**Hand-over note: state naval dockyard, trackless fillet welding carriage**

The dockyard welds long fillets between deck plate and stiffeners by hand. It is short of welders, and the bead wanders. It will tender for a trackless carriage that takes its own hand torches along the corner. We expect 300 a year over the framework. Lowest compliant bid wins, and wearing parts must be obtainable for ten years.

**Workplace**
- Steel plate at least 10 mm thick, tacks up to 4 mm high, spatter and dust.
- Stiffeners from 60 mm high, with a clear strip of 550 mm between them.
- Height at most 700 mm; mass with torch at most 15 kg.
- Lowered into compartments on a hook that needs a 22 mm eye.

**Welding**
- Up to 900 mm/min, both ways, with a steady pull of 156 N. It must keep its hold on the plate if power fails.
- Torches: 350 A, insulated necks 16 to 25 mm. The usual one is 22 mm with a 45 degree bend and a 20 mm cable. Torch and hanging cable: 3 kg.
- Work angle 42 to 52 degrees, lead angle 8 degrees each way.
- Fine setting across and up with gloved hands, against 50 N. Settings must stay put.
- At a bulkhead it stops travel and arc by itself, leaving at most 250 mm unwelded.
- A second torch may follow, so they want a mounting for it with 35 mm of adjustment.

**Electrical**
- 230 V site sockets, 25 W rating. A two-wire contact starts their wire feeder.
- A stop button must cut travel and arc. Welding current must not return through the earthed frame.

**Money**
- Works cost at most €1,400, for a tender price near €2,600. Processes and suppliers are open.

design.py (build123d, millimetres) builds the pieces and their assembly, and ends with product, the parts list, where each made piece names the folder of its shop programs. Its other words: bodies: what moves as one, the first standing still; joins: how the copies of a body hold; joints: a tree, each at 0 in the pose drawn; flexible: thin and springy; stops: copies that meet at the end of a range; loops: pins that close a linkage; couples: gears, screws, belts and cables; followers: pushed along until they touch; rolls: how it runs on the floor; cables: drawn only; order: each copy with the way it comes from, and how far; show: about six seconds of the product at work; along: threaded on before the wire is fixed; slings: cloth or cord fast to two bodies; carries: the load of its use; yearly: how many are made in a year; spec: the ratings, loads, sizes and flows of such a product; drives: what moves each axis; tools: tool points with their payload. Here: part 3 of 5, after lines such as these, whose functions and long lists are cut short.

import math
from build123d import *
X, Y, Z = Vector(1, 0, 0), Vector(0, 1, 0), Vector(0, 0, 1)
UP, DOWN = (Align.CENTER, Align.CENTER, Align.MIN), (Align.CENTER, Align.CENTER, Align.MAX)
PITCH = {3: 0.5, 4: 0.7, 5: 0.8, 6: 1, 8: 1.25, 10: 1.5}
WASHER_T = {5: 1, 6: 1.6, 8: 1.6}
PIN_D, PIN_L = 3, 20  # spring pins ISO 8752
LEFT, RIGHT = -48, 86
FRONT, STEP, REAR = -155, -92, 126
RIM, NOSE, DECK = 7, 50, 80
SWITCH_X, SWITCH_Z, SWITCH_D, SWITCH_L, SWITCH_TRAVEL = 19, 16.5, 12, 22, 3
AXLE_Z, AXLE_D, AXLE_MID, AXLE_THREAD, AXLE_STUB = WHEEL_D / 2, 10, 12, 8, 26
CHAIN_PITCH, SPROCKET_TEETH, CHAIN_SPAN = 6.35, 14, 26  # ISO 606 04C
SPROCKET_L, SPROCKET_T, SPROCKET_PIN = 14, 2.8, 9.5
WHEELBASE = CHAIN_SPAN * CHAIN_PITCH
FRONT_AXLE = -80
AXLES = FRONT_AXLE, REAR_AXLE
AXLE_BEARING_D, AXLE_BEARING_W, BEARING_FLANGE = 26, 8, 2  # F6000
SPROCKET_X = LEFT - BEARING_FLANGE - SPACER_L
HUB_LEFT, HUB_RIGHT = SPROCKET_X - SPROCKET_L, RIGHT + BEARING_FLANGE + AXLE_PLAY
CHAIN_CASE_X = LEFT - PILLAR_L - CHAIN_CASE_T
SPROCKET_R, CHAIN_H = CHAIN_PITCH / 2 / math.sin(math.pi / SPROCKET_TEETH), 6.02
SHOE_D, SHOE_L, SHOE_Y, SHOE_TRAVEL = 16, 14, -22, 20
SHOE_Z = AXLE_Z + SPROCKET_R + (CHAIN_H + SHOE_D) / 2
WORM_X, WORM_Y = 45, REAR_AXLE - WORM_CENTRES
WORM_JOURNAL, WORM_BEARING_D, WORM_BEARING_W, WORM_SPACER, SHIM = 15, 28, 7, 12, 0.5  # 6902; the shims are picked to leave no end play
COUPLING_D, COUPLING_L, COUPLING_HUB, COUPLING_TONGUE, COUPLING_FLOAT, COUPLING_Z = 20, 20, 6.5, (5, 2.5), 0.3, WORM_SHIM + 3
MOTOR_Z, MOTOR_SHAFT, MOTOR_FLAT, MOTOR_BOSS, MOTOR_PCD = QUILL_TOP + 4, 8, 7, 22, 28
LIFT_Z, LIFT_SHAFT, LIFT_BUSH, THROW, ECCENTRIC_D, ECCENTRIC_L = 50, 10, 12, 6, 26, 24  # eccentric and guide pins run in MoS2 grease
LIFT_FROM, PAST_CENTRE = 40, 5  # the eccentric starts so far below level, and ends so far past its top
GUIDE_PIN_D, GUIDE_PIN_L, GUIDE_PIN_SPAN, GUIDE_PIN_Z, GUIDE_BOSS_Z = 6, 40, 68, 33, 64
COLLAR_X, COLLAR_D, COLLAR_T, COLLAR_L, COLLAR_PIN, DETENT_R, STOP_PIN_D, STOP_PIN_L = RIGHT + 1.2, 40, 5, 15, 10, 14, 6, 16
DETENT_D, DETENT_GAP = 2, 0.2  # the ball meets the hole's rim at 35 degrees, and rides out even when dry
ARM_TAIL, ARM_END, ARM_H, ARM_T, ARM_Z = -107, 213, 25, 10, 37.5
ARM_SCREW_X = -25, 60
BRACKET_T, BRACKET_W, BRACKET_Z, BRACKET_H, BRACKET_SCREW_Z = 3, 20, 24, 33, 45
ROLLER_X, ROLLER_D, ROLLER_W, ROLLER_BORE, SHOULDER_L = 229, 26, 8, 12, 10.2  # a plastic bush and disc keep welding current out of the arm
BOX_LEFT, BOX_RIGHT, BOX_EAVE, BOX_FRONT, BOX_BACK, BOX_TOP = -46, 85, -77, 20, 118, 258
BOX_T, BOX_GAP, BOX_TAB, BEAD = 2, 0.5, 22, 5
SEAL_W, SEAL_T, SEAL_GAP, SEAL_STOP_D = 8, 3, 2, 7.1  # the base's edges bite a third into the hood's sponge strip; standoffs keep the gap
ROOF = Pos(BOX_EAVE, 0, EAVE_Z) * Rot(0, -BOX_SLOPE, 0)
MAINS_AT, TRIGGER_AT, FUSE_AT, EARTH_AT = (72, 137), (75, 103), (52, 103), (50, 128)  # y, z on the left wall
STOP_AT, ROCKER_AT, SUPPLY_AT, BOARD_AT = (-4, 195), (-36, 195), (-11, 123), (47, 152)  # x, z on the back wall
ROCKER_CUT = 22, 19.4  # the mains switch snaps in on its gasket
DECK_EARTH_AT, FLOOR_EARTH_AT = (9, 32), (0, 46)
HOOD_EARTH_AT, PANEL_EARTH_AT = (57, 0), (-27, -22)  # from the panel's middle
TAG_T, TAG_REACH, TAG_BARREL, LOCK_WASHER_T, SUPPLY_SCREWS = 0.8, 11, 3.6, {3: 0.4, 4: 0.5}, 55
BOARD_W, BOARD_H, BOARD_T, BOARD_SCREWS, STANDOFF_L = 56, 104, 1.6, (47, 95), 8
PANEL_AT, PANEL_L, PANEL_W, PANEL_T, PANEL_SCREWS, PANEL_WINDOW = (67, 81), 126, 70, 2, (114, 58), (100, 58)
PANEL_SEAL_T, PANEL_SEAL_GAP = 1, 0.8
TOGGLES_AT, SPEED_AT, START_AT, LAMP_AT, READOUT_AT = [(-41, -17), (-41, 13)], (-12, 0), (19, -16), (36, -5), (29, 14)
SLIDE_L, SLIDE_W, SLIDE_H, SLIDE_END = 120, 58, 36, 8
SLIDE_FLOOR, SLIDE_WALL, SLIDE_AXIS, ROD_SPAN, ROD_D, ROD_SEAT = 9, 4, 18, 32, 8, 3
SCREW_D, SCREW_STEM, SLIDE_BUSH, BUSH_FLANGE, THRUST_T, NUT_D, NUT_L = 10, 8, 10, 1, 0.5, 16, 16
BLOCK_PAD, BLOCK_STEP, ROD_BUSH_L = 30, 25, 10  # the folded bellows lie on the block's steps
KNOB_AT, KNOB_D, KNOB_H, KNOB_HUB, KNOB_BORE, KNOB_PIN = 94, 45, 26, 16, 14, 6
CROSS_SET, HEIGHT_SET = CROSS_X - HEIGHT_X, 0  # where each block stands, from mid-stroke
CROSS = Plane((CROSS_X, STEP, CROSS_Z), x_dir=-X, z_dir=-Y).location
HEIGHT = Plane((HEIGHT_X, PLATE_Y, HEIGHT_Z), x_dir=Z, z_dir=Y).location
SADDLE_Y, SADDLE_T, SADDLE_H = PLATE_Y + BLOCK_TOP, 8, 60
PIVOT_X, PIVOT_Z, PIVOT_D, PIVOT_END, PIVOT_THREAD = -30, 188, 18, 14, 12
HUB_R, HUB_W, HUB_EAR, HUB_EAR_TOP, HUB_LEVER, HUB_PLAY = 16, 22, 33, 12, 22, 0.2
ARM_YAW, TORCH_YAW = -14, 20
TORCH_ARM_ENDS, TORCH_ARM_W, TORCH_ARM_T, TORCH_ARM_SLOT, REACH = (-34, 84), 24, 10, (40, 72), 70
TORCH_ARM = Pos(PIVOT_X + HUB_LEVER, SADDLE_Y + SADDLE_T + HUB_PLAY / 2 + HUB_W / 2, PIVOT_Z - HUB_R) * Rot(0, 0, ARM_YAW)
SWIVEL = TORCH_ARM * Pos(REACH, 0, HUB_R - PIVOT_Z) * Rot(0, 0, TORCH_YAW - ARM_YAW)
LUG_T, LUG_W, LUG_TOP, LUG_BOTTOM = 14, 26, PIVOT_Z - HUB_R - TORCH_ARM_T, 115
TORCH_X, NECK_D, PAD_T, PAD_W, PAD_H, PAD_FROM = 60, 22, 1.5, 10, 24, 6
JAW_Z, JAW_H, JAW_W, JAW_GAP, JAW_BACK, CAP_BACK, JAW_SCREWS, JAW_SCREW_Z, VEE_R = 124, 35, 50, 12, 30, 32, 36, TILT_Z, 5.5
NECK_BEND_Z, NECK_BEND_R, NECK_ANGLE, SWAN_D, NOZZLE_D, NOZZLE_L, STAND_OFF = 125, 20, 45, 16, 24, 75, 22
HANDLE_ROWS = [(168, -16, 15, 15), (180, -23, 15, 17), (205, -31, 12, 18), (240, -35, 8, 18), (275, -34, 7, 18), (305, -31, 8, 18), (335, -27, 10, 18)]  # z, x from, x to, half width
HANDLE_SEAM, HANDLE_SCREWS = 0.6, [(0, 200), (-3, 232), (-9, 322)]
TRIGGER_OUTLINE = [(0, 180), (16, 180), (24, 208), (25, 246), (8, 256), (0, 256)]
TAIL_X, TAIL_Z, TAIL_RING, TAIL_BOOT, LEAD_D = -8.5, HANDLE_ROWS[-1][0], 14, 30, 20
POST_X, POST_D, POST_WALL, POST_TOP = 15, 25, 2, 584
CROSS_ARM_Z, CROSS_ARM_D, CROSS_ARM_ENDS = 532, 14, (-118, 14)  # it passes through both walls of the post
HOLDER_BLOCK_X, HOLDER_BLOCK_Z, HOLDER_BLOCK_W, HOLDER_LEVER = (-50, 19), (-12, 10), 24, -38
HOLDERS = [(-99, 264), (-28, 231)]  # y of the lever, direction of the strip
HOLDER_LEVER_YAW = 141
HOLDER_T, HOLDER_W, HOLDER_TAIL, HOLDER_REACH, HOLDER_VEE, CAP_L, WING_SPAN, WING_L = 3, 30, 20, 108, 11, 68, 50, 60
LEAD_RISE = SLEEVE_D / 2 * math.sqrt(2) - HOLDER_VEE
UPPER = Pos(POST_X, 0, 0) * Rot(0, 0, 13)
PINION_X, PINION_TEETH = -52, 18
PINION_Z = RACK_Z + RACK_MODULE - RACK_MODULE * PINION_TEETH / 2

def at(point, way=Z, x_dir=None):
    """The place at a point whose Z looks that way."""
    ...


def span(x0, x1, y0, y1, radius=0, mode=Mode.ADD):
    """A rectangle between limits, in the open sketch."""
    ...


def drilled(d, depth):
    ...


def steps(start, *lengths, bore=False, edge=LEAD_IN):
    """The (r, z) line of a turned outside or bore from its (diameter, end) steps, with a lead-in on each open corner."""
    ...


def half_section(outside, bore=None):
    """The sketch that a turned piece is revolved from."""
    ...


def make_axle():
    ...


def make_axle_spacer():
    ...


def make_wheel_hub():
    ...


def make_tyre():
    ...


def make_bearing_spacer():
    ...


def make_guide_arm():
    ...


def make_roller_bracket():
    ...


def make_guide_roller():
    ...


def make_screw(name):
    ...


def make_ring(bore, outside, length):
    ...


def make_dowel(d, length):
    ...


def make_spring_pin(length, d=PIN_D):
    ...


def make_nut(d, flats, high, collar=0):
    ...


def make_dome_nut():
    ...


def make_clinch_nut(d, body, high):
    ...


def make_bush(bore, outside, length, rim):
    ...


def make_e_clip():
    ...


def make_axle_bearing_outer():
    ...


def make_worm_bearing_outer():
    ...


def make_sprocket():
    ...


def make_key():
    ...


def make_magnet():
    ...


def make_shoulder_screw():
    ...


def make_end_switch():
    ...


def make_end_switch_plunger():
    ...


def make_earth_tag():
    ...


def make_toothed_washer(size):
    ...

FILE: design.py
# ---------------------------------------------------------------- the torch, about its neck's axis

NECK_WAY = Vector(math.sin(math.radians(NECK_ANGLE)), 0, -math.cos(math.radians(NECK_ANGLE)))
NECK_RUN = NECK_BEND_Z / -NECK_WAY.Z
NOZZLE = at(Z * NECK_BEND_Z + NECK_WAY * (NECK_RUN - STAND_OFF - NOZZLE_L), NECK_WAY)


def make_torch_handle():
    with BuildPart() as handle:
        for z, x0, x1, half in HANDLE_ROWS:
            with BuildSketch(Plane.XY.offset(z)):
                span(x0, x1, -half, half, 0.8 * half)
        loft()
        with BuildPart(mode=Mode.SUBTRACT):  # the seam between the two shells
            with Locations((0, 0, HANDLE_ROWS[0][0] + 1)):
                Box(100, HANDLE_SEAM, TAIL_Z - HANDLE_ROWS[0][0] - 2, align=UP)
            for z, x0, x1, half in HANDLE_ROWS:
                with BuildSketch(Plane.XY.offset(z)):
                    span(x0 + HANDLE_SEAM, x1 - HANDLE_SEAM, -half, half, 0.8 * half)
            loft(mode=Mode.SUBTRACT)
        with Locations(*[at((x, -12, z), Y) for x, z in HANDLE_SCREWS]):
            drilled(5, 10)
        with BuildPart() as trigger:
            with BuildSketch(Plane.XZ) as outline:
                Polygon(*TRIGGER_OUTLINE, align=None)
                fillet(outline.vertices(), 5)
            extrude(amount=10, both=True)
            fillet(trigger.faces().filter_by(Axis.Y).edges(), 4)
    return handle.part


def make_torch_neck():
    bend = NECK_BEND_Z + NECK_BEND_R * math.tan(math.radians(NECK_ANGLE / 2))
    with BuildPart() as neck:
        with BuildLine():
            path = FilletPolyline(Z * HANDLE_ROWS[0][0], Z * NECK_BEND_Z, NOZZLE.position, radius=NECK_BEND_R)
        with BuildSketch(Plane.XY.offset(HANDLE_ROWS[0][0])):
            Circle(SWAN_D / 2)
        sweep(path=path)
        revolve(half_section(steps(bend + 0.5, (NECK_D, HANDLE_ROWS[0][0]))), Axis.Z)  # insulating sleeve
    return neck.part


def make_torch_nozzle():
    with BuildPart() as nozzle:
        shell = [(NOZZLE_D / 2 - 2, 0), (NOZZLE_D / 2, 2), (NOZZLE_D / 2, NOZZLE_L - 20), (9.5, NOZZLE_L), (8, NOZZLE_L), (8, NOZZLE_L - 30)]
        tip = [(4, NOZZLE_L - 30), (2.5, NOZZLE_L - 1), (0.6, NOZZLE_L - 1), (0.6, NOZZLE_L + 13)]
        revolve(half_section(shell + tip), Axis.Z)
    return nozzle.part


def make_torch_ring():
    with BuildPart() as ring:
        revolve(half_section(steps(0, (39, TAIL_RING), edge=1.5)), Axis.Z)
    return ring.part


def make_torch_boot():
    with BuildPart() as boot:
        revolve(half_section([(17, 0), (17, 2), (14.5, 4), (12, TAIL_BOOT)]), Axis.Z)
    return boot.part


# ---------------------------------------------------------------- units as sold

GEAR_MOTOR_D = 36  # gearbox diameter
GEAR_MOTOR_MOTOR = 35.8  # motor diameter
GEAR_MOTOR_GEAR = 39.5  # gearbox length, longer with each stage
GEAR_MOTOR_CAN = 57  # motor length behind it
GEAR_MOTOR_ENC = 14  # encoder's length behind the motor, without its plug; 0 without one
GEAR_MOTOR_SHAFT = MOTOR_SHAFT  # shaft diameter
GEAR_MOTOR_FLAT = MOTOR_FLAT  # shaft thickness at the flat
GEAR_MOTOR_CUT = 15  # length of the flat
GEAR_MOTOR_E = 20  # shaft length from the front face
GEAR_MOTOR_BOSS = MOTOR_BOSS  # centring boss diameter
GEAR_MOTOR_BH = 2.5  # centring boss height
GEAR_MOTOR_PCD = MOTOR_PCD  # bolt circle
GEAR_MOTOR_N = 4  # tapped holes
GEAR_MOTOR_MS = 3  # thread of the holes
GEAR_MOTOR_DEEP = 7  # depth of the holes


def make_gear_motor_gearbox():
    with BuildPart() as box:
        with Locations((0, 0, -GEAR_MOTOR_GEAR / 2)):
            Cylinder(GEAR_MOTOR_D / 2, GEAR_MOTOR_GEAR)
        chamfer(box.edges(), 0.4)
        with BuildSketch(Plane.XY.offset(-GEAR_MOTOR_DEEP - 1), Plane.XY.offset(2 - GEAR_MOTOR_GEAR)):
            Circle(GEAR_MOTOR_D / 2)
            Circle(GEAR_MOTOR_D / 2 - 0.4, mode=Mode.SUBTRACT)
        extrude(amount=0.5, mode=Mode.SUBTRACT)  # joints of front cover, ring gear and motor flange
        with Locations((0, 0, GEAR_MOTOR_BH / 2)):
            Cylinder(GEAR_MOTOR_BOSS / 2, GEAR_MOTOR_BH)
        with PolarLocations(GEAR_MOTOR_PCD / 2, GEAR_MOTOR_N, 45):
            Cylinder(GEAR_MOTOR_MS / 2, 2 * GEAR_MOTOR_DEEP, mode=Mode.SUBTRACT)
        Cylinder(GEAR_MOTOR_SHAFT / 2 + 0.1, 2 * GEAR_MOTOR_DEEP, mode=Mode.SUBTRACT)
    return box.part


def make_gear_motor_motor():
    end = -GEAR_MOTOR_GEAR - GEAR_MOTOR_CAN
    with BuildPart() as motor:
        with Locations((0, 0, end + GEAR_MOTOR_CAN / 2)):
            Cylinder(GEAR_MOTOR_MOTOR / 2, GEAR_MOTOR_CAN)
        fillet(motor.edges().group_by(Axis.Z)[0], GEAR_MOTOR_MOTOR * 0.03)
        with Locations((0, 0, end + GEAR_MOTOR_CAN * 0.45)):
            Cylinder(GEAR_MOTOR_MOTOR / 2 + 0.08, GEAR_MOTOR_CAN * 0.6)  # flux ring rolled round the can
        if GEAR_MOTOR_ENC:
            with Locations((0, 0, end - GEAR_MOTOR_ENC / 2)):
                Cylinder(GEAR_MOTOR_MOTOR * 0.45, GEAR_MOTOR_ENC)  # encoder under its cap
            with Locations((0, -GEAR_MOTOR_MOTOR * 0.2, end - GEAR_MOTOR_ENC - 2)):
                Box(15, 5, 5)  # six-way plug
            with Locations((0, -GEAR_MOTOR_MOTOR * 0.2, end - GEAR_MOTOR_ENC - 3)):
                Box(13, 3.6, 4, mode=Mode.SUBTRACT)
        else:
            with Locations((0, 0, end - 1)):
                Cylinder(GEAR_MOTOR_MOTOR * 0.16, 2)  # rear bearing
            with Locations((GEAR_MOTOR_MOTOR * 0.33, 0, end - 2.5), (-GEAR_MOTOR_MOTOR * 0.33, 0, end - 2.5)):
                Box(0.5, GEAR_MOTOR_MOTOR * 0.09, 7)  # terminals
    return motor.part


def make_gear_motor_shaft():
    with BuildPart() as shaft:
        with Locations((0, 0, (GEAR_MOTOR_E - GEAR_MOTOR_DEEP) / 2)):
            Cylinder(GEAR_MOTOR_SHAFT / 2, GEAR_MOTOR_E + GEAR_MOTOR_DEEP)
        chamfer(shaft.edges().group_by(Axis.Z)[-1], 0.4)
        with Locations((GEAR_MOTOR_FLAT, 0, GEAR_MOTOR_E - GEAR_MOTOR_CUT / 2)):
            Box(GEAR_MOTOR_SHAFT, GEAR_MOTOR_SHAFT, GEAR_MOTOR_CUT, mode=Mode.SUBTRACT)  # the flat
    return shaft.part


ROLLER_CHAIN_PITCH = CHAIN_PITCH  # pitch
ROLLER_CHAIN_LINKS = 2 * CHAIN_SPAN + SPROCKET_TEETH  # length in pitches, an even number
ROLLER_CHAIN_ROLLER = 3.3  # roller diameter
ROLLER_CHAIN_B1 = 3.1  # width between the inner plates
ROLLER_CHAIN_B2 = 4.8  # width over an inner link
ROLLER_CHAIN_PIN = 2.31  # pin diameter
ROLLER_CHAIN_PIN_L = 7.9  # pin length: width over the whole chain
ROLLER_CHAIN_H = CHAIN_H  # plate height
ROLLER_CHAIN_WAIST = CHAIN_H  # plate height in its middle; H where the plates are straight
ROLLER_CHAIN_ROWS = [0]  # middle of each row of rollers
ROLLER_CHAIN_PLATES = [[-2.83, 0.76], [2.83, 0.76]]  # outer plates: middle and thickness of each
ROLLER_CHAIN_N1 = SPROCKET_TEETH  # teeth of sprocket 1
ROLLER_CHAIN_N2 = SPROCKET_TEETH  # teeth of sprocket 2
ROLLER_CHAIN_C = WHEELBASE  # distance between the sprockets' axes


def roller_chain_helper():
    # where each link's middle lies: the pins step by one pitch, clockwise from the top of sprocket 1
    r1, r2 = [ROLLER_CHAIN_PITCH / 2 / math.sin(math.pi / n) for n in (ROLLER_CHAIN_N1, ROLLER_CHAIN_N2)]
    a = math.asin((r1 - r2) / ROLLER_CHAIN_C)
    run, wrap2 = ROLLER_CHAIN_C * math.cos(a) / ROLLER_CHAIN_PITCH, ROLLER_CHAIN_N2 * (0.5 - a / math.pi)  # in pitches
    pins = []
    for s in range(ROLLER_CHAIN_LINKS):
        if s < run:  # upper run
            pins.append(Vector(r1 * math.sin(a), r1 * math.cos(a)) + Vector(math.cos(a), -math.sin(a)) * s * ROLLER_CHAIN_PITCH)
        elif s < run + wrap2:  # round sprocket 2
            pins.append(Vector(ROLLER_CHAIN_C, 0) + Vector(0, r2).rotate(Axis.Z, -math.degrees(a) - (s - run) * 360 / ROLLER_CHAIN_N2))
        elif s < 2 * run + wrap2:  # lower run
            pins.append(Vector(ROLLER_CHAIN_C + r2 * math.sin(a), -r2 * math.cos(a)) - Vector(math.cos(a), math.sin(a)) * (s - run - wrap2) * ROLLER_CHAIN_PITCH)
        else:  # round sprocket 1
            pins.append(Vector(0, -r1).rotate(Axis.Z, math.degrees(a) - (s - 2 * run - wrap2) * 360 / ROLLER_CHAIN_N1))
    return [Location((p + q) / 2, (0, 0, math.degrees(math.atan2(q.Y - p.Y, q.X - p.X)))) for p, q in zip(pins, pins[1:] + pins[:1])]


def make_roller_chain_inner_links():
    with BuildPart() as link:
        for z in ROLLER_CHAIN_ROWS:
            with BuildSketch(Plane.XY.offset(z - ROLLER_CHAIN_B2 / 2)):
                SlotCenterToCenter(ROLLER_CHAIN_PITCH, ROLLER_CHAIN_H)
                if ROLLER_CHAIN_WAIST < ROLLER_CHAIN_H:
                    with Locations((0, (ROLLER_CHAIN_WAIST + ROLLER_CHAIN_PITCH) / 2), (0, -(ROLLER_CHAIN_WAIST + ROLLER_CHAIN_PITCH) / 2)):
                        Circle(ROLLER_CHAIN_PITCH / 2, mode=Mode.SUBTRACT)
            extrude(amount=ROLLER_CHAIN_B2)
            with Locations((0, 0, z)):
                Box(2 * ROLLER_CHAIN_PITCH + ROLLER_CHAIN_H, ROLLER_CHAIN_H, ROLLER_CHAIN_B1, mode=Mode.SUBTRACT)  # between the two plates
            with Locations((-ROLLER_CHAIN_PITCH / 2, 0, z), (ROLLER_CHAIN_PITCH / 2, 0, z)):
                Cylinder(ROLLER_CHAIN_ROLLER / 2, ROLLER_CHAIN_B1)
        with Locations((-ROLLER_CHAIN_PITCH / 2, 0), (ROLLER_CHAIN_PITCH / 2, 0)):
            Cylinder(ROLLER_CHAIN_PIN / 2 + 0.04, 2 * ROLLER_CHAIN_PIN_L, mode=Mode.SUBTRACT)
    return Part(Compound([link.part.solids()[k].moved(place) for place in roller_chain_helper()[::2] for k in range(len(ROLLER_CHAIN_ROWS))]).wrapped)


def make_roller_chain_outer_links():
    with BuildPart() as link:
        for z, thick in ROLLER_CHAIN_PLATES:
            with BuildSketch(Plane.XY.offset(z - thick / 2)):
                SlotCenterToCenter(ROLLER_CHAIN_PITCH, ROLLER_CHAIN_H)
                if ROLLER_CHAIN_WAIST < ROLLER_CHAIN_H:
                    with Locations((0, (ROLLER_CHAIN_WAIST + ROLLER_CHAIN_PITCH) / 2), (0, -(ROLLER_CHAIN_WAIST + ROLLER_CHAIN_PITCH) / 2)):
                        Circle(ROLLER_CHAIN_PITCH / 2, mode=Mode.SUBTRACT)
            extrude(amount=thick)
        with Locations((-ROLLER_CHAIN_PITCH / 2, 0), (ROLLER_CHAIN_PITCH / 2, 0)):
            Cylinder(ROLLER_CHAIN_PIN / 2, ROLLER_CHAIN_PIN_L)
    return Part(Compound([link.part.solid().moved(place) for place in roller_chain_helper()[1::2]]).wrapped)


def make_roller_chain():
    return Part(Compound([*make_roller_chain_inner_links().solids(), *make_roller_chain_outer_links().solids()]).wrapped)


CIRCLIP_T = 1  # ring thickness
CIRCLIP_LUG = 3.6  # height of the lugs, across the ring
CIRCLIP_B = 2.2  # ring's width opposite the gap
CIRCLIP_HOLE = 1.7  # plier holes
CIRCLIP_WIDE = 3.4  # width of a lug, along the ring
CIRCLIP_GROOVE = 14.3  # groove diameter
CIRCLIP_GAP = 3.3  # gap between the lugs, fitted


def make_circlip_ring():
    inner = CIRCLIP_GROOVE / 2  # it sits on the groove's floor
    across = CIRCLIP_GAP / 2 + CIRCLIP_WIDE / 2  # from the middle to a plier hole
    with BuildPart() as ring:
        with BuildSketch() as flat:
            with Locations((0, 0.2 * CIRCLIP_B)):
                Circle(inner + 0.8 * CIRCLIP_B)  # off centre: the ring thins towards its lugs
            with Locations((-across, -0.6 * inner), (across, -0.6 * inner)):
                Rectangle(CIRCLIP_WIDE, inner + CIRCLIP_LUG, align=(Align.CENTER, Align.MAX))
            Circle(inner + CIRCLIP_LUG, mode=Mode.INTERSECT)
            Circle(inner, mode=Mode.SUBTRACT)
            Rectangle(CIRCLIP_GAP, inner + 2 * CIRCLIP_LUG, align=(Align.CENTER, Align.MAX), mode=Mode.SUBTRACT)
            fillet(flat.vertices(), 0.15 * CIRCLIP_B)
            down = math.sqrt((inner + CIRCLIP_LUG - CIRCLIP_HOLE) ** 2 - across**2)
            with Locations((-across, -down), (across, -down)):
                Circle(CIRCLIP_HOLE / 2, mode=Mode.SUBTRACT)  # for the pliers
        extrude(amount=CIRCLIP_T)
    return ring.part


PLUNGER_D = 6  # thread, M
PLUNGER_L = 14  # body length, without the nose
PLUNGER_NOSE = 3.5  # ball diameter
PLUNGER_S = 1  # stroke; the nose stands out as far
PLUNGER_SLOT = 1  # screwdriver slot's width; 0 with a hexagon socket
PLUNGER_HEX = 0  # hexagon socket across flats; 0 with a slot
PLUNGER_DEEP = 1.2  # depth of the slot or socket


def make_plunger_body():
    r = PLUNGER_NOSE / 2
    lip = 0.12 * r
    mouth = math.sqrt(r * r - max(0, r - PLUNGER_S - lip) ** 2) + 0.02
    with BuildPart() as body:
        with Locations((0, 0, -PLUNGER_L / 2)):
            Cylinder(PLUNGER_D / 2, PLUNGER_L)
        chamfer(body.edges().filter_by(GeomType.CIRCLE), 0.08 * PLUNGER_D)
        with Locations((0, 0, -lip / 2)):
            Cylinder(mouth, lip, mode=Mode.SUBTRACT)  # rolled in, keeps the ball
        with Locations((0, 0, -lip - 0.3 * PLUNGER_L)):
            Cylinder(r + 0.05, 0.6 * PLUNGER_L, mode=Mode.SUBTRACT)  # room for the spring
        if PLUNGER_SLOT:
            with Locations((0, 0, PLUNGER_DEEP / 2 - PLUNGER_L)):
                Box(2 * PLUNGER_D, PLUNGER_SLOT, PLUNGER_DEEP, mode=Mode.SUBTRACT)
        else:
            with BuildSketch(Plane.XY.offset(-PLUNGER_L)):
                RegularPolygon(PLUNGER_HEX / 2, 6, major_radius=False)
            extrude(amount=PLUNGER_DEEP, mode=Mode.SUBTRACT)
    return body.part


def make_plunger_ball():
    with BuildPart() as ball:
        with Locations((0, 0, PLUNGER_S - PLUNGER_NOSE / 2)):
            Sphere(PLUNGER_NOSE / 2)
    return ball.part


EYE_D = 10  # thread, major diameter
EYE_PITCH = 1.5  # thread pitch
EYE_L = 17  # thread length below the collar
EYE_COLLAR = 25  # collar diameter
EYE_E = 8  # collar height
EYE_OUTER = 45  # ring, outer diameter
EYE_INNER = 25  # ring, inner diameter
EYE_H = 45  # from the seat to the ring's top


def make_eye_bolt():
    wire = (EYE_OUTER - EYE_INNER) / 2
    middle = EYE_H - EYE_OUTER / 2
    with BuildPart() as bolt:
        Cylinder(EYE_D / 2, EYE_L, align=(Align.CENTER, Align.CENTER, Align.MAX))
        chamfer(bolt.faces().sort_by(Axis.Z)[0].edges(), EYE_PITCH * 0.6)
        # the collar rises as a cone into the ring
        Cylinder(EYE_COLLAR / 2, 0.45 * EYE_E, align=(Align.CENTER, Align.CENTER, Align.MIN))
        with Locations((0, 0, 0.45 * EYE_E)):
            Cone(0.49 * EYE_COLLAR, 0.28 * wire, 0.55 * EYE_E, align=(Align.CENTER, Align.CENTER, Align.MIN))
        with Locations(Location((0, 0, middle), (90, 0, 0))):
            Torus(EYE_OUTER / 2 - wire / 2, wire / 2)
    return bolt.part


POWER_L = 78  # length
POWER_W = 51  # width
POWER_H = 28  # height
POWER_HOLES = [[-SUPPLY_SCREWS / 2, 0], [SUPPLY_SCREWS / 2, 0]]  # threaded holes in the base, x and y
POWER_THREAD = 3  # their thread
POWER_SCREW_IN = 2  # how deep a screw may enter the base
POWER_ENDS = 5  # screw terminals
POWER_PITCH = 7.62  # terminals, centre to centre
POWER_STEP = 14  # length of the terminals' end
POWER_VENTS = [6, 4]  # ventilation holes along and across
POWER_VENT_X = -7.0  # middle of the ventilation holes
POWER_FAN = []  # fan diameter; none if it cools by itself


def make_power_supply():
    edge = POWER_L / 2 - POWER_STEP  # the cover ends here, the terminals begin
    side = -POWER_W / 2 + 3 + POWER_ENDS * POWER_PITCH / 2  # middle of the terminals
    low = Align.CENTER, Align.CENTER, Align.MIN
    with BuildPart() as supply:
        with Locations((-POWER_STEP / 2, 0, 0)):
            Box(POWER_L - POWER_STEP, POWER_W, POWER_H, align=low)
        Box(POWER_L, POWER_W, 1.5, align=low)
        with Locations((edge + POWER_STEP / 2 - 1, side, 0)):
            Box(POWER_STEP - 2, POWER_ENDS * POWER_PITCH + 1.5, POWER_H - 13, align=low)
        with Locations(*[(edge + POWER_STEP / 2 - 1, side + (k - POWER_ENDS / 2) * POWER_PITCH, 0) for k in range(POWER_ENDS + 1)]):
            Box(POWER_STEP - 2, 1.5, POWER_H - 5, align=low)
        with Locations(*[(edge + POWER_STEP / 2, side + (k + 0.5 - POWER_ENDS / 2) * POWER_PITCH, POWER_H - 13) for k in range(POWER_ENDS)]):
            Cylinder(POWER_PITCH * 0.35, 2.5, align=low)  # terminal screws
        with Locations(*[(edge + POWER_STEP / 2, side + (k + 0.5 - POWER_ENDS / 2) * POWER_PITCH, POWER_H - 10.5) for k in range(POWER_ENDS)]):
            Box(POWER_PITCH * 0.6, 1, 1.6, mode=Mode.SUBTRACT)
        with Locations(Location((edge, POWER_W / 2 - 5, POWER_H / 2), (0, 90, 0))):
            Cylinder(2.5, 4, align=low)  # trims the output voltage
        with Locations((POWER_VENT_X, 0, POWER_H)):
            with GridLocations(8, 8, *POWER_VENTS):
                Cylinder(2.5, 2, mode=Mode.SUBTRACT)
        for fan in POWER_FAN:
            with BuildSketch(Plane.XY.offset(POWER_H)):
                with Locations((-POWER_L / 2 + fan / 2 + 8, 0)):
                    for r in (1, 0.78, 0.56):
                        Circle(r * fan / 2)
                        Circle(r * fan / 2 - 4, mode=Mode.SUBTRACT)
                    Rectangle(fan, 3, mode=Mode.SUBTRACT)
                    Rectangle(3, fan, mode=Mode.SUBTRACT)
            extrude(amount=-1, mode=Mode.SUBTRACT)
        with Locations(*[(x, y, 0) for x, y in POWER_HOLES]):
            Cylinder(POWER_THREAD / 2, POWER_SCREW_IN, align=low, mode=Mode.SUBTRACT)
    return supply.part


def make_power_terminal_cover():
    edge = POWER_L / 2 - POWER_STEP
    with BuildPart() as cover:
        with Locations((edge + 0.3, -POWER_W / 2 + 3 + POWER_ENDS * POWER_PITCH / 2, POWER_H - 0.5)):
            Box(POWER_STEP - 0.3, POWER_ENDS * POWER_PITCH + 1.5, 1.2, align=(Align.MIN, Align.CENTER, Align.MAX))
        with Locations((POWER_L / 2, -POWER_W / 2 + 3 + POWER_ENDS * POWER_PITCH / 2, POWER_H - 0.5)):
            Box(1.2, POWER_ENDS * POWER_PITCH + 1.5, 7, align=(Align.MAX, Align.CENTER, Align.MAX))
    return cover.part


TOGGLE_D = 6  # bush thread, major diameter
TOGGLE_BUSH = 9  # bush length above the case
TOGGLE_L = 13.2  # case length, along the lever's swing
TOGGLE_W = 7.9  # case width
TOGGLE_H = 9.7  # case depth behind the panel, without terminals
TOGGLE_LEVER = 10.5  # lever length above the bush
TOGGLE_TIP = 3  # lever diameter at the tip
TOGGLE_REST = 0  # tilt that the lever is drawn at, 0 where it has a middle position
TOGGLE_TX = [-4.7, 0, 4.7]  # terminals along x
TOGGLE_TERM_W = 2  # terminal width
TOGGLE_TERM_T = 0.8  # terminal thickness
TOGGLE_TERM_L = 4.2  # terminal length
TOGGLE_NUT = 8  # nut across flats
TOGGLE_NUT_H = 2  # nut height
TOGGLE_TILT = 12.5  # lever tilt each way from upright


def make_toggle_switch():
    with BuildPart() as switch:
        Box(TOGGLE_L, TOGGLE_W, TOGGLE_H, align=DOWN)
        Cylinder(TOGGLE_D / 2, TOGGLE_BUSH, align=UP)
        chamfer(switch.edges().group_by(Axis.Z)[0] + switch.edges().group_by(Axis.Z)[-1], 0.4)
        with Locations((0, 0, TOGGLE_BUSH)):
            drilled(0.72 * TOGGLE_D + 0.1, 0.75 * TOGGLE_D)
        with Locations(*[(x, 0, -TOGGLE_H) for x in TOGGLE_TX]):
            Box(TOGGLE_TERM_T, TOGGLE_TERM_W, TOGGLE_TERM_L, align=DOWN)
    return switch.part


def make_toggle_lever():
    pivot = TOGGLE_BUSH - 0.35 * TOGGLE_D
    reach = TOGGLE_BUSH - pivot + TOGGLE_LEVER - TOGGLE_TIP / 2
    with BuildPart() as lever:
        with Locations(Location((0, 0, pivot), (0, TOGGLE_REST, 0))):
            Sphere(0.36 * TOGGLE_D)  # turns in the bush
            Cone(0.17 * TOGGLE_D, TOGGLE_TIP / 2, reach, align=(Align.CENTER, Align.CENTER, Align.MIN))
            with Locations((0, 0, reach)):
                Sphere(TOGGLE_TIP / 2)
    return lever.part


POT_D = 16.5  # body diameter
POT_DEPTH = 8.5  # body depth behind the panel
POT_BUSH = 7  # bush thread, major diameter
POT_BUSH_L = 7  # bush length from the panel's back
POT_SHAFT = 6  # shaft diameter
POT_LEN = 20  # shaft's end from the panel's back
POT_FLATS = [[4.5, 10]]  # flat on a D shaft: thickness left, length
POT_SPLINES = []  # teeth round a splined, split shaft
POT_SPLINE_L = 0  # length of the splines and the split
POT_NUT = 10  # nut across flats
POT_PANEL = PANEL_T  # panel thickness for which the nut is drawn
POT_TAB_Y = 7.8  # locating tab, from the shaft's axis along x
POT_LUG = 5  # lug spacing
POT_REACH = 17.5  # lug ends from the shaft's axis

POT_REAR_LUGS = []  # x of the built-in switch's lugs


def make_pot_body():
    with BuildPart() as body:
        with Locations((0, 0, -POT_DEPTH / 2)):
            Cylinder(POT_D / 2, POT_DEPTH)
        fillet(body.edges().sort_by(Axis.Z)[0], 0.8)
        with Locations((0, -POT_REACH / 2 + 2.5, -2.6)):  # the track's board, with the lugs riveted on
            Box(3 * POT_LUG - 1, POT_REACH - 5, 1.4)
        with Locations(*[(x, -POT_REACH / 2, -3.55) for x in (-POT_LUG, 0, POT_LUG)]):
            Box(2.2, POT_REACH, 0.5)
        with Locations(*[(x, 1 - POT_REACH, -3.55) for x in (-POT_LUG, 0, POT_LUG)]):
            Cylinder(0.6, 1, mode=Mode.SUBTRACT)
        for x in POT_REAR_LUGS:  # lugs of the built-in switch
            with Locations((x, 0, -POT_DEPTH - 2.5)):
                Box(2.2, 0.5, 5)
        with Locations((0, 0, POT_BUSH_L / 2)):
            Cylinder(POT_BUSH / 2, POT_BUSH_L)
        chamfer(body.edges().sort_by(Axis.Z)[-1], 0.3)
        with Locations((POT_TAB_Y, 0, 0.5)):
            Box(0.9, 2.4, 2)  # bent from the front plate
        with Locations((0, 0, -1.5)):
            Cylinder(POT_SHAFT / 2 + 0.06, POT_BUSH_L + 2, align=(Align.CENTER, Align.CENTER, Align.MIN), mode=Mode.SUBTRACT)
    return body.part


def make_pot_shaft():
    with BuildPart() as shaft:
        with Locations((0, 0, POT_LEN / 2 - 0.7)):
            Cylinder(POT_SHAFT / 2, POT_LEN + 1.4)
        chamfer(shaft.edges().sort_by(Axis.Z)[-1], 0.5)
        for thick, length in POT_FLATS:
            with Locations((0, thick - POT_SHAFT / 2 + 5, POT_LEN - length / 2)):
                Box(10, 10, length, mode=Mode.SUBTRACT)
        for teeth in POT_SPLINES:
            with Locations((0, 0, POT_LEN - POT_SPLINE_L / 2)):
                Box(1, 10, POT_SPLINE_L, mode=Mode.SUBTRACT)  # the split lets the knob spring on
                with PolarLocations(POT_SHAFT / 2, teeth, start_angle=180 / teeth):
                    Box(0.5, 0.4, POT_SPLINE_L, mode=Mode.SUBTRACT)
    return shaft.part


def make_pot_nut():
    with BuildPart() as nut:
        with BuildSketch(Plane.XY.offset(POT_PANEL)):
            Circle(POT_NUT / 2 + 0.8)  # washer
        extrude(amount=0.5)
        with BuildSketch(Plane.XY.offset(POT_PANEL + 0.5)):
            RegularPolygon(POT_NUT / 2, 6, major_radius=False)
        extrude(amount=2)
        with Locations((0, 0, POT_PANEL)):
            Cylinder(POT_BUSH / 2 + 0.03, 10, mode=Mode.SUBTRACT)
    return nut.part


SPEED_D = 25  # diameter
SPEED_H = 17  # height
SPEED_SHAFT = 6  # shaft diameter
SPEED_DEPTH = 14  # how far the shaft enters, from the underside
SPEED_NUT = 16  # diameter of the hollow that covers the shaft's nut
SPEED_NUT_H = 3  # depth of that hollow
SPEED_SCREW = 3  # set screw's thread diameter
SPEED_KEY = 1.5  # hexagon key for the set screw
SPEED_SCREW_Z = 6.5  # height of the set screw over the underside
SPEED_TEETH = 60  # grooves of the knurl


def make_speed_knob():
    low = Align.CENTER, Align.CENTER, Align.MIN
    with BuildPart() as knob:
        Cylinder(SPEED_D / 2, SPEED_H, align=low)
        chamfer(knob.edges().group_by(Axis.Z)[-1], 0.6)
        with BuildSketch(Plane.XY.offset(1.5)):
            with PolarLocations(SPEED_D / 2, SPEED_TEETH, 180 / SPEED_TEETH):
                Rectangle(0.5, 0.5, rotation=45)
        extrude(amount=SPEED_H - 4, mode=Mode.SUBTRACT)  # fine straight knurl
        Cylinder(SPEED_NUT / 2, SPEED_NUT_H, align=low, mode=Mode.SUBTRACT)
        Cylinder(SPEED_SHAFT / 2 + 0.03, SPEED_DEPTH, align=low, mode=Mode.SUBTRACT)
        with Locations(Location((0, 0, SPEED_SCREW_Z), (90, 0, 0))):
            Cylinder(SPEED_SCREW / 2, SPEED_D, align=low, mode=Mode.SUBTRACT)
        with Locations((0, SPEED_D / 2, SPEED_H)):
            Box(0.8, 0.6 * SPEED_D, 0.6, mode=Mode.SUBTRACT)  # engraved mark
    return knob.part


def make_speed_screw():
    low = Align.CENTER, Align.CENTER, Align.MIN
    length = min(SPEED_D / 2 - 0.3 - SPEED_SHAFT / 2, 5)
    with BuildPart() as screw:
        with Locations(Location((0, -SPEED_SHAFT / 2, SPEED_SCREW_Z), (90, 0, 0))):
            Cylinder(SPEED_SCREW / 2, length, align=low)
        with BuildSketch(Plane((0, -SPEED_SHAFT / 2 - length, SPEED_SCREW_Z), z_dir=(0, 1, 0))):
            RegularPolygon(SPEED_KEY / 2, 6, major_radius=False)
        extrude(amount=0.5 * length, mode=Mode.SUBTRACT)
    return screw.part


START_BARREL = 12  # barrel thread, major diameter
START_HEAD = 14  # head diameter
START_HEAD_H = 1.5  # head height
START_BUTTON = 9  # button diameter
START_RAISE = 2  # how far the button stands above the head
START_TRAVEL = 1.5  # button travel
START_THREAD_L = 12  # threaded length behind the panel's front
START_DEPTH = 18  # depth behind the panel's front, without the tabs
START_TABS = [[-2.5, 0], [2.5, 0]]  # tabs' places, x and y
START_TAB_L = 5  # tab length
START_NUT = 14  # nut across flats
START_PANEL = PANEL_T  # panel thickness for which the nut is drawn
START_RING = []  # diameter of the light ring, on lit sizes


def make_start_body():
    with BuildPart() as body:
        with Locations((0, 0, START_HEAD_H / 2)):
            Cylinder(START_HEAD / 2, START_HEAD_H)
        chamfer(body.edges().sort_by(Axis.Z)[-1], 0.8)
        with Locations((0, 0, -START_THREAD_L / 2)):
            Cylinder(START_BARREL / 2, START_THREAD_L)
        with Locations((0, 0, -START_DEPTH / 2)):
            Cylinder(START_BARREL / 2 - 1, START_DEPTH)  # plastic switch block
        with Locations(*[(x, y, -START_DEPTH - START_TAB_L / 2) for x, y in START_TABS]):
            Box(0.5, 2.2 if START_BARREL < 14 else 2.8, START_TAB_L)
        with Locations(*[Location((x, y, -START_DEPTH - START_TAB_L + 2), (0, 90, 0)) for x, y in START_TABS]):
            Cylinder(0.6, 1, mode=Mode.SUBTRACT)
        for ring in START_RING:  # light ring round the button
            with Locations((0, 0, START_HEAD_H)):
                Cylinder(ring / 2, 0.5, mode=Mode.SUBTRACT)
        with Locations((0, 0, START_HEAD_H - 2.6 - START_TRAVEL)):
            Cylinder(START_BUTTON / 2 + 0.1, 9, align=(Align.CENTER, Align.CENTER, Align.MIN), mode=Mode.SUBTRACT)
    return body.part


def make_start_button():
    with BuildPart() as button:
        with Locations((0, 0, START_HEAD_H - 2.5)):
            Cylinder(START_BUTTON / 2, 2.5 + START_RAISE, align=(Align.CENTER, Align.CENTER, Align.MIN))
        fillet(button.edges().sort_by(Axis.Z)[-1], 0.25)
    return button.part


def make_start_nut():
    with BuildPart() as nut:
        with BuildSketch(Plane.XY.offset(-START_PANEL)):
            RegularPolygon(START_NUT / 2, 6, major_radius=False)
            Circle(START_BARREL / 2 + 0.04, mode=Mode.SUBTRACT)
        extrude(amount=-3)
    return nut.part


ESTOP_D = 16  # threaded body in the hole
ESTOP_COLLAR = 20  # collar diameter
ESTOP_COLLAR_H = 5  # collar height
ESTOP_HEAD = 30  # mushroom head diameter
ESTOP_HEAD_H = 14  # head height
ESTOP_RISE = 27  # head's top above the panel, without a key
ESTOP_TRAVEL = 4  # travel to the latch
ESTOP_KEY_D = 0  # lock barrel in the head, 0 for twist release
ESTOP_PANEL = BOX_T  # panel thickness that it is drawn for
ESTOP_MAX_PANEL = 3.5  # thickest panel
ESTOP_NUT = 20  # fixing ring diameter
ESTOP_NUT_H = 4  # fixing ring height
ESTOP_DEEP = 28  # depth behind the panel's front, without solder tabs
ESTOP_BLOCK_W = 8.8  # width of one contact block
ESTOP_BLOCK_L = 17.8  # length of the contact blocks
ESTOP_BLOCKS = 2  # contact blocks side by side
ESTOP_SCREW = 0  # head of a terminal screw, turned from behind (0: solder tabs)
ESTOP_TERM_W = 2.8  # solder tab's width (0: screw terminals)
ESTOP_TERM_T = 0.5  # solder tab's thickness
ESTOP_TERM_L = 6  # solder tab's length


def make_estop_body():
    with BuildPart() as body:
        Cylinder(ESTOP_COLLAR / 2, ESTOP_COLLAR_H, align=(Align.CENTER, Align.CENTER, Align.MIN))
        fillet(body.edges().group_by(Axis.Z)[-1], 1.2)
        Cylinder(ESTOP_D / 2, ESTOP_MAX_PANEL + ESTOP_NUT_H + 2, rotation=(180, 0, 0), align=(Align.CENTER, Align.CENTER, Align.MIN))
        with Locations((0, 0, ESTOP_COLLAR_H)):
            Cylinder(0.41 * ESTOP_D + 0.15, 2 * ESTOP_TRAVEL + 2, mode=Mode.SUBTRACT)  # the head's stem slides here
    return body.part


def make_estop_head():
    with BuildPart() as head:
        with Locations((0, 0, ESTOP_RISE - ESTOP_HEAD_H / 2)):
            Cylinder(ESTOP_HEAD / 2, ESTOP_HEAD_H)
        fillet(head.edges().group_by(Axis.Z)[-1], 0.5 * ESTOP_HEAD_H)
        fillet(head.edges().group_by(Axis.Z)[0], 1.5)
        with Locations((0, 0, ESTOP_COLLAR_H - 0.8)):
            Cylinder(0.41 * ESTOP_D, ESTOP_RISE - ESTOP_COLLAR_H - 2, align=(Align.CENTER, Align.CENTER, Align.MIN))
        if ESTOP_KEY_D:
            with Locations((0, 0, ESTOP_RISE - 1)):
                Cylinder(ESTOP_KEY_D / 2, 5, align=(Align.CENTER, Align.CENTER, Align.MIN))
            with Locations((0, 0, ESTOP_RISE + 4)):
                Box(2, 0.55 * ESTOP_KEY_D, 6, mode=Mode.SUBTRACT)  # keyway
        else:
            with BuildSketch(Plane.XY.offset(ESTOP_RISE)):  # arrows that show the way to turn
                for a in (0, 120, 240):
                    SlotArc(CenterArc((0, 0), 0.19 * ESTOP_HEAD, a, 60), 0.035 * ESTOP_HEAD)
                    with Locations(Location((0.19 * ESTOP_HEAD * math.cos(math.radians(a)), 0.19 * ESTOP_HEAD * math.sin(math.radians(a)), 0), (0, 0, a + 30))):
                        RegularPolygon(0.07 * ESTOP_HEAD, 3)
            extrude(amount=-0.7, mode=Mode.SUBTRACT)
    return head.part


def make_estop_nut():
    with BuildPart() as nut:
        with Locations((0, 0, -ESTOP_PANEL - ESTOP_NUT_H / 2)):
            Cylinder(ESTOP_NUT / 2, ESTOP_NUT_H)
            with PolarLocations(ESTOP_NUT / 2, 12):
                Cylinder(0.05 * ESTOP_NUT, ESTOP_NUT_H, mode=Mode.SUBTRACT)
            Cylinder(ESTOP_D / 2, ESTOP_NUT_H, mode=Mode.SUBTRACT)
    return nut.part


def make_estop_contacts():
    top = -ESTOP_MAX_PANEL - ESTOP_NUT_H - 2
    with BuildPart() as contacts:
        with Locations((0, 0, top - 3)):
            Box(ESTOP_COLLAR, ESTOP_COLLAR, 6)  # coupling on the body's end
        fillet(contacts.edges().filter_by(Axis.Z), 2)
        with Locations((0, 0, (top - 6 - ESTOP_DEEP) / 2)):
            with GridLocations(ESTOP_BLOCK_W, 0, ESTOP_BLOCKS, 1):
                Box(ESTOP_BLOCK_W - 0.3, ESTOP_BLOCK_L, ESTOP_DEEP + top - 6)
        if ESTOP_SCREW:
            with GridLocations(ESTOP_BLOCK_W, ESTOP_BLOCK_L, ESTOP_BLOCKS, 2):
                with Locations((0, 0, 8 - ESTOP_DEEP)):
                    Box(4.5, 12, 4.5, mode=Mode.SUBTRACT)  # the wire goes in at the block's end
            with GridLocations(ESTOP_BLOCK_W, ESTOP_BLOCK_L - 10, ESTOP_BLOCKS, 2):
                with Locations((0, 0, -ESTOP_DEEP)):
                    Cylinder(ESTOP_SCREW / 2 + 0.5, 6, mode=Mode.SUBTRACT)
                with Locations((0, 0, 2.2 - ESTOP_DEEP)):
                    Cylinder(ESTOP_SCREW / 2, 2.4)  # terminal screw, sunk
                with Locations((0, 0, 1 - ESTOP_DEEP)):
                    Box(ESTOP_SCREW, 1, 1.6, mode=Mode.SUBTRACT)
        else:
            with Locations((0, 0, -ESTOP_DEEP - ESTOP_TERM_L / 2)):
                with GridLocations(ESTOP_BLOCK_W, ESTOP_BLOCK_L - 1.6 * ESTOP_TERM_W, ESTOP_BLOCKS, 2):
                    Box(ESTOP_TERM_W, ESTOP_TERM_T, ESTOP_TERM_L)
    return contacts.part


ROCKER_L = 21  # rim length, in front of the panel
ROCKER_W = 24  # rim width
ROCKER_RIM = 2  # rim thickness
ROCKER_CUT_W, ROCKER_CUT_L = ROCKER_CUT  # cut-out
ROCKER_DEPTH = 12.5  # body depth behind the panel's front, without the tabs
ROCKER_TILT = 10  # tilt of the rocker to either side
ROCKER_TAB_W = 4.8  # width of the push-on tabs
ROCKER_TAB_L = 7.5  # length of the tabs
ROCKER_TABS = [[0, -5.5], [0, 5.5], [7, -5.5], [7, 5.5]]  # tabs' places, x and y


def make_rocker_housing():
    end, grip = ROCKER_CUT_L / 2, BOX_T + PANEL_SEAL_GAP
    with BuildPart() as housing:
        Box(ROCKER_L, ROCKER_W, ROCKER_RIM, align=UP)
        fillet(housing.edges().filter_by(Axis.Z), 1)
        chamfer(housing.faces().sort_by(Axis.Z)[-1].edges(), 0.5)
        Box(ROCKER_CUT_L - 0.3, ROCKER_CUT_W - 0.3, ROCKER_DEPTH, align=DOWN)
        with BuildSketch(Plane.XZ):  # snap wedges at both ends
            Polygon((end - 0.2, -grip), (end - 0.2, -ROCKER_DEPTH * 0.65), (end + 0.5, -grip), align=None)
            mirror(about=Plane.YZ)
        extrude(amount=ROCKER_CUT_W * 0.22, both=True)
        with Locations((0, 0, -2.5 - ROCKER_L / 10)):  # well for the rocker
            Box(ROCKER_CUT_L - 2.3, ROCKER_CUT_W - 1.7, ROCKER_L, align=UP, mode=Mode.SUBTRACT)
        with Locations(at((0, 0, ROCKER_RIM / 2), Y)):
            Cylinder(0.65, ROCKER_CUT_W - 0.8, mode=Mode.SUBTRACT)  # the rocker's pivots snap in here
        with Locations(*[(x, y, -ROCKER_DEPTH) for x, y in ROCKER_TABS]):
            Box(0.8, ROCKER_TAB_W, ROCKER_TAB_L, align=DOWN)
    return housing.part


def make_rocker_gasket():
    with BuildPart() as gasket:
        with BuildSketch():
            RectangleRounded(ROCKER_L + 1, ROCKER_W + 1, 1.5)
            Rectangle(ROCKER_CUT_L - 0.3, ROCKER_CUT_W - 0.3, mode=Mode.SUBTRACT)
        extrude(amount=-PANEL_SEAL_T)
    return gasket.part


def make_rocker():
    r, slope, top = ROCKER_CUT_L / 2 - 1.3, math.tan(math.radians(ROCKER_TILT)), ROCKER_RIM / 2 + 0.3
    with BuildPart() as rocker:
        with BuildSketch(Plane.XZ):
            Circle(r)
            Polygon((0, top), (-r, top + r * slope), (-r, -2), (r, -2), (r, top + r * slope), align=None, mode=Mode.INTERSECT)
        extrude(amount=ROCKER_CUT_W / 2 - 1, both=True)
        Cylinder(0.6, ROCKER_CUT_W - 0.9, rotation=(90, 0, 0))
    return rocker.part


LAMP_D = 8  # barrel's thread
LAMP_HEAD = 10  # bezel diameter
LAMP_HEADH = 1.5  # bezel height
LAMP_LENS = 5  # lens diameter
LAMP_DOME = 1  # lens stands above the bezel by
LAMP_BARREL = 18  # barrel length behind the bezel
LAMP_AF = 10  # nut across flats
LAMP_NUT = 2  # nut thickness
LAMP_PANEL = PANEL_T  # panel thickness that the nut is drawn for
LAMP_WIRE = 1.3  # lead diameter, over the insulation


def make_lamp_bezel():
    with BuildPart() as bezel:
        Cylinder(LAMP_HEAD / 2, LAMP_HEADH, align=(Align.CENTER, Align.CENTER, Align.MIN))
        chamfer(bezel.edges().group_by(Axis.Z)[-1], 0.35 * LAMP_HEADH)
        Cylinder(LAMP_D / 2, LAMP_BARREL, align=(Align.CENTER, Align.CENTER, Align.MAX))
        chamfer(bezel.edges().group_by(Axis.Z)[0], 0.4)
        with Locations((0, 0, LAMP_HEADH)):
            Cylinder(LAMP_LENS / 2, LAMP_HEADH + 2, align=(Align.CENTER, Align.CENTER, Align.MAX), mode=Mode.SUBTRACT)
    return bezel.part


def make_lamp_lens():
    with BuildPart() as lens:
        with Locations((0, 0, -2)):
            Cylinder(LAMP_LENS / 2 - 0.03, LAMP_HEADH + LAMP_DOME + 2, align=(Align.CENTER, Align.CENTER, Align.MIN))
        fillet(lens.edges().group_by(Axis.Z)[-1], 0.95 * LAMP_DOME)
    return lens.part


def make_lamp_nut():
    with BuildPart() as nut:
        with BuildSketch(Plane.XY.offset(-LAMP_PANEL - LAMP_NUT)):
            RegularPolygon(LAMP_AF / 2, 6, major_radius=False)
            Circle(LAMP_D / 2 + 0.03, mode=Mode.SUBTRACT)
        extrude(amount=LAMP_NUT)
    return nut.part


def make_lamp_leads():
    with BuildPart() as leads:
        with Locations((-LAMP_D / 5, 0, -LAMP_BARREL), (LAMP_D / 5, 0, -LAMP_BARREL)):
            Cylinder(LAMP_WIRE / 2, 15, align=(Align.CENTER, Align.CENTER, Align.MAX))
    return leads.part


# ---------------------------------------------------------------- places

AXLE_AT = [at((0, y, AXLE_Z), X, -Z) for y in AXLES]
WHEEL_AT = [at((x, y, AXLE_Z), way, -Z) for x, way in ((HUB_LEFT, -X), (HUB_RIGHT, X)) for y in AXLES]
BEARING_AT = [at((x, y, AXLE_Z), way) for x, way in ((LEFT - BEARING_FLANGE, X), (HUB_RIGHT, -X)) for y in AXLES]
SPROCKET_AT = [at((SPROCKET_X, y, AXLE_Z), -X, -Z) for y in AXLES]
CHAIN = at((SPROCKET_X - SPROCKET_T / 2, FRONT_AXLE, AXLE_Z), X, Y)
WORM = at((WORM_X, WORM_Y, 0), Z, -Y)
MOTOR = at((WORM_X, WORM_Y, MOTOR_Z), -Z, -Y)
LIFT = at((0, 0, LIFT_Z), X, Y) * Rot(0, 0, -90 - LIFT_FROM)
DETENT = at((COLLAR_X - DETENT_GAP, DETENT_R, LIFT_Z), X)
BALL_PRESSED = PLUNGER_S - DETENT_GAP - (PLUNGER_NOSE - math.sqrt(PLUNGER_NOSE**2 - DETENT_D**2)) / 2
COUPLING_AT = [WORM * Pos(0, 0, COUPLING_Z), WORM * at((0, 0, COUPLING_Z + COUPLING_L), -Z, X)]
SHOE = at((CHAIN_CASE_X, SHOE_Y, SHOE_Z), -X)
SWITCH_AT = [at((SWITCH_X, y, SWITCH_Z), way, X) for y, way in ((FRONT, -Y), (REAR, Y))]
ARM_AT = [Pos(0, y) for y in (FRONT - ARM_T / 2, REAR + ARM_T / 2)]
ARM_SCREW_AT = [at((x, y, ARM_Z), way) for y, way in ((FRONT - ARM_T, -Y), (REAR + ARM_T, Y)) for x in ARM_SCREW_X]
ROLLER_AT = [arm * Pos(ROLLER_X, 0, BRACKET_Z) for arm in ARM_AT]
WINDOW = ROOF * Pos(PANEL_AT)
PANEL = WINDOW * Pos(0, 0, PANEL_SEAL_GAP)
SPEED = PANEL * Pos(SPEED_AT)
MAINS, TRIGGER, FUSE, EARTH = [at((BOX_LEFT + BOX_T, y, z), -X, Y) for y, z in (MAINS_AT, TRIGGER_AT, FUSE_AT, EARTH_AT)]
STUD_AT = [EARTH * at((0, 0, 0), -Z, -Y), WINDOW * at((*HOOD_EARTH_AT, -BOX_T), -Z, -Y), PANEL * at((*PANEL_EARTH_AT, 0), -Z, X),
           Location((*FLOOR_EARTH_AT, DECK + BOX_T), 90)]  # inlet, hood, panel, floor
TAG_AT = [*STUD_AT, *[STUD_AT[k] * Location((0, 0, TAG_T), -90) for k in (1, 3)]]
EARTH_WASHER_AT = [*[TAG_AT[k] * Pos(0, 0, TAG_T) for k in (0, 4, 2, 5)], Pos(*DECK_EARTH_AT, DECK + BOX_T)]
ROCKER = at((ROCKER_AT[0], BOX_BACK + PANEL_SEAL_GAP, ROCKER_AT[1]), Y, Z)
STOP = at((STOP_AT[0], BOX_BACK, STOP_AT[1]), Y, X)
SUPPLY = at((SUPPLY_AT[0], BOX_BACK - BOX_T, SUPPLY_AT[1]), -Y, Z)
BOARD = at((BOARD_AT[0], BOX_BACK - STANDOFF_L, BOARD_AT[1]), -Y, X)
SLIDES = CROSS, HEIGHT
BLOCK_AT = [CROSS * Pos(CROSS_SET, 0), HEIGHT * Pos(HEIGHT_SET, 0)]
END_AT = [slide * at(X * end * SLIDE_L / 2, X * end, Y * end) for slide in SLIDES for end in (-1, 1)]
SCREW_AT = [slide * at((0, 0, SLIDE_AXIS), X, Z) for slide in SLIDES]
BELLOWS_AT = [slide * at((end * SLIDE_L / 2, 0, (BLOCK_STEP + SLIDE_H) / 2), Z, X * -end) for slide in SLIDES for end in (-1, 1)]
BELLOWS_L = [(SLIDE_L - BLOCK_PAD) / 2 - end * now for now in (CROSS_SET, HEIGHT_SET) for end in (-1, 1)]
PIVOT = Vector(PIVOT_X, SADDLE_Y + SADDLE_T, PIVOT_Z)
TORCH = SWIVEL * Pos(TORCH_X, 0)
PAD_AT = [TORCH * Rot(0, 0, turn) * at((NECK_D / 2, side * (NECK_D / 2 + PAD_T - PAD_FROM - PAD_W / 2), JAW_Z + JAW_H - PAD_H / 2), X, Z)
          for turn, side in ((135, 1), (225, -1), (45, -1), (315, 1))]
HOLDER_Z = CROSS_ARM_Z + HOLDER_BLOCK_Z[1] + HOLDER_T
HOLDER_LEVER_AT = [Pos(POST_X + HOLDER_LEVER, y, HOLDER_Z) for y, _ in HOLDERS]
HOLDER_AT = [lever * Rot(0, 0, turn) * Pos(HOLDER_REACH, 0) for lever, (_, turn) in zip(HOLDER_LEVER_AT, HOLDERS)]
CAP_AT = [HOLDER_AT[0] * Pos(0, 0, 2 * LEAD_RISE), HOLDER_AT[1]]
LEVER_WASHER_AT = [TORCH_ARM * Pos(0, 0, HUB_R + HUB_EAR_TOP), SWIVEL * Pos(0, 0, LUG_TOP + TORCH_ARM_T), *HOLDER_LEVER_AT]
LEVER_AT = [washer * Pos(0, 0, WASHER_T[8]) * Rot(0, 0, turn) for washer, turn in zip(LEVER_WASHER_AT, (175 - ARM_YAW, 95 - TORCH_YAW, HOLDER_LEVER_YAW, HOLDER_LEVER_YAW))]
PINION = UPPER * at((PINION_X, 0, PINION_Z), Y, Z)

# Thread locker holds the screws of the coupling, motor, chain shoe, magnet lift, power supply, pivot pin, angle hub and post, and the ball plunger.
SCREWS = {
    "Bottom screw": "ISO7380 M4x8", "Cover screw": "ISO7380 M4x8", "Box screw": "ISO7380 M4x8", "Hood screw": "ISO7380 M4x8", "Chain case screw": "ISO7380 M5x10",
    "Motor screw": "ISO10642 M3x12", "Housing screw": "ISO4762 M4x35", "Worm set screw": "ISO4026 M4x6", "Grease plug": "ISO4026 M6x6",
    "Pole screw": "ISO10642 M5x16", "Magnet screw": "ISO10642 M4x16", "Cage screw": "ISO10642 M4x16", "Magnet lever screw": "ISO7380 M4x10", "Grip screw": "ISO7380 M6x16",
    "Arm screw": "ISO4762 M6x20", "Post screw": "ISO10642 M8x16", "Hub screw": "ISO4762 M5x20",
    "Supply screw": "ISO7380 M3x4",  # the supply's case takes 2 mm of screw at most: they locate it, and the rest carries it
    "Board screw": "ISO7380 M3x6", "Readout screw": "ISO7380 M3x6", "Panel screw": "ISO7380 M3x8", "Earth screw": "ISO4762 M4x10",
    "Slide foot screw": "ISO4762 M5x12", "Slide end screw": "ISO7380 M4x16", "Bracket screw": "ISO10642 M5x14", "Saddle screw": "ISO10642 M5x16",
    "Pivot screw": "ISO7380 M6x12", "Tilt pinch screw": "ISO4762 M6x25", "Holder pinch screw": "ISO4762 M6x20", "Pinch screw": "ISO4762 M6x35",
    "Case screw": "ISO4762 M5x16", "Lid screw": "ISO10642 M5x12", "Drag screw": "ISO7380 M4x6",
}


# ---------------------------------------------------------------- words of the product

def xyz(place, *point):
    return list((place * Pos(*point)).position)


def way_of(place, way):
    return list((place * Pos(way)).position - place.position)


def copies(name, *numbers):
    return [f"{name}-{n}" for n in numbers]


def each(number, *names):
    return [f"{name}-{number}" for name in names]


def thread(male, d, start, end, pitch=None):
    start, end = ([0, 0, p] if isinstance(p, (int, float)) else list(p) for p in (start, end))
    return {"male": male, "d": d, "pitch": pitch or PITCH[d], "from": start, "to": end}


def made(material, finish, *names, **more):
    return {name: {"folder": name.lower().replace(" ", "_"), "material": material, "finish": finish, **more} for name in names}


def unit(sold_as, *parts):
    """Each part: name, material, finish, grams and its threads."""
    return {name: {"bought": sold_as, "material": material, "finish": finish, "grams": grams, **({"threads": threads} if threads else {})}
            for name, material, finish, grams, *threads in parts}


def put(names, way=None, travel=40, **more):
    return {"put": [names] if isinstance(names, str) else names, **({"from": list(way), "travel": travel} if way is not None else {}), **more}


def group(name, *order):
    return {"group": name, "steps": list(order)}


def joint(name, kind, on, moves, point, axis, limits=None, **more):
    return {"name": name, "type": kind, "on": on, "moves": moves, "at": list(point), "axis": list(axis), **({"range": list(limits)} if limits else {}), **more}


def wire(d, colour, *points):
    """A lead on the frame; each point is a place and the way that it runs there."""
    return {"d": d, "finish": f"{colour} rubber", "through": [["frame", list(p), list(way)] for p, way in points]}


def slide_steps(n):
    """Fills slide n once its body is mounted."""
    along, out = (Vector(way_of(SLIDES[n - 1], way)) for way in (X, Z))
    far, near = 2 * n - 1, 2 * n
    return [
        group(f"block {n}", put(f"Slide block-{n}"), put(copies("Rod bush", 4 * n - 3, 4 * n - 2), -along), put(copies("Rod bush", 4 * n - 1, 4 * n), along),
              put(f"Slide nut-{n}", -out), put(f"Lead screw-{n}", along, 130), put(copies("Guide rod", far, near), along, 130)),
        put(f"@block {n}", along, 140),
        *[step for k, way in ((far, -along), (near, along)) for step in (
            group(f"end {k}", put(f"Slide end-{k}"), put(f"Slide bush-{k}", -way, 10)),
            put(f"Thrust washer-{k}", way, 55), put(f"@end {k}", way, 55), put(copies("Slide end screw", *range(4 * k - 3, 4 * k + 1)), way, 20))],
        put(f"Slide knob-{n}", along, 20), put(f"Knob pin-{n}", out, 20), put(BELLOWS[far - 1:near], out, 20)]


if __name__ == "__main__":
    screw = {name: make_screw(size) for name, size in SCREWS.items()}
    axle, spacer, hub, tyre, key, sprocket = make_axle(), make_axle_spacer(), make_wheel_hub(), make_tyre(), make_key(), make_sprocket()
    axle_outer, axle_inner = make_axle_bearing_outer(), make_ring(AXLE_D, 15.1, AXLE_BEARING_W)
    worm_outer, worm_inner, worm_spacer = make_worm_bearing_outer(), make_ring(WORM_JOURNAL, 19.2, WORM_BEARING_W), make_bearing_spacer()
    washer_8, washer_6, washer_5 = make_ring(8.4, 16, WASHER_T[8]), make_ring(6.4, 12, WASHER_T[6]), make_ring(5.3, 10, WASHER_T[5])
    wheel_nut, toggle_nut = make_nut(8, 13, 6.8, 2.4), make_nut(TOGGLE_D, TOGGLE_NUT, TOGGLE_NUT_H)
    drive_pin, knob_pin, guide_pin, magnet = make_spring_pin(PIN_L), make_spring_pin(KNOB_HUB), make_dowel(GUIDE_PIN_D, GUIDE_PIN_L), make_magnet()
    bush_10, bush_8, switch, switch_plunger = make_bush(10.04, LIFT_BUSH, 7, 18), make_bush(8, SLIDE_BUSH, 7.5, 15), make_end_switch(), make_end_switch_plunger()
    arm, roller_bracket, roller, roller_pin, dome_nut = make_guide_arm(), make_roller_bracket(), make_guide_roller(), make_shoulder_screw(), make_dome_nut()
    clinch_3, hood_nut, clinch_6, standoff = make_clinch_nut(3, 6.3, 1.5), make_ring(4, SEAL_STOP_D, BOX_T + SEAL_GAP), make_clinch_nut(6, 11, 4), make_ring(3, 4.2, STANDOFF_L)
    toggle, toggle_lever, e_clip, thrust_washer = make_toggle_switch(), make_toggle_lever(), make_e_clip(), make_ring(SCREW_STEM + 0.1, 14, THRUST_T)
    stud, earth_tag, earth_washer, earth_nut = make_dowel(4, 12), make_earth_tag(), make_toothed_washer(4), make_nut(4, 7, 3.2)
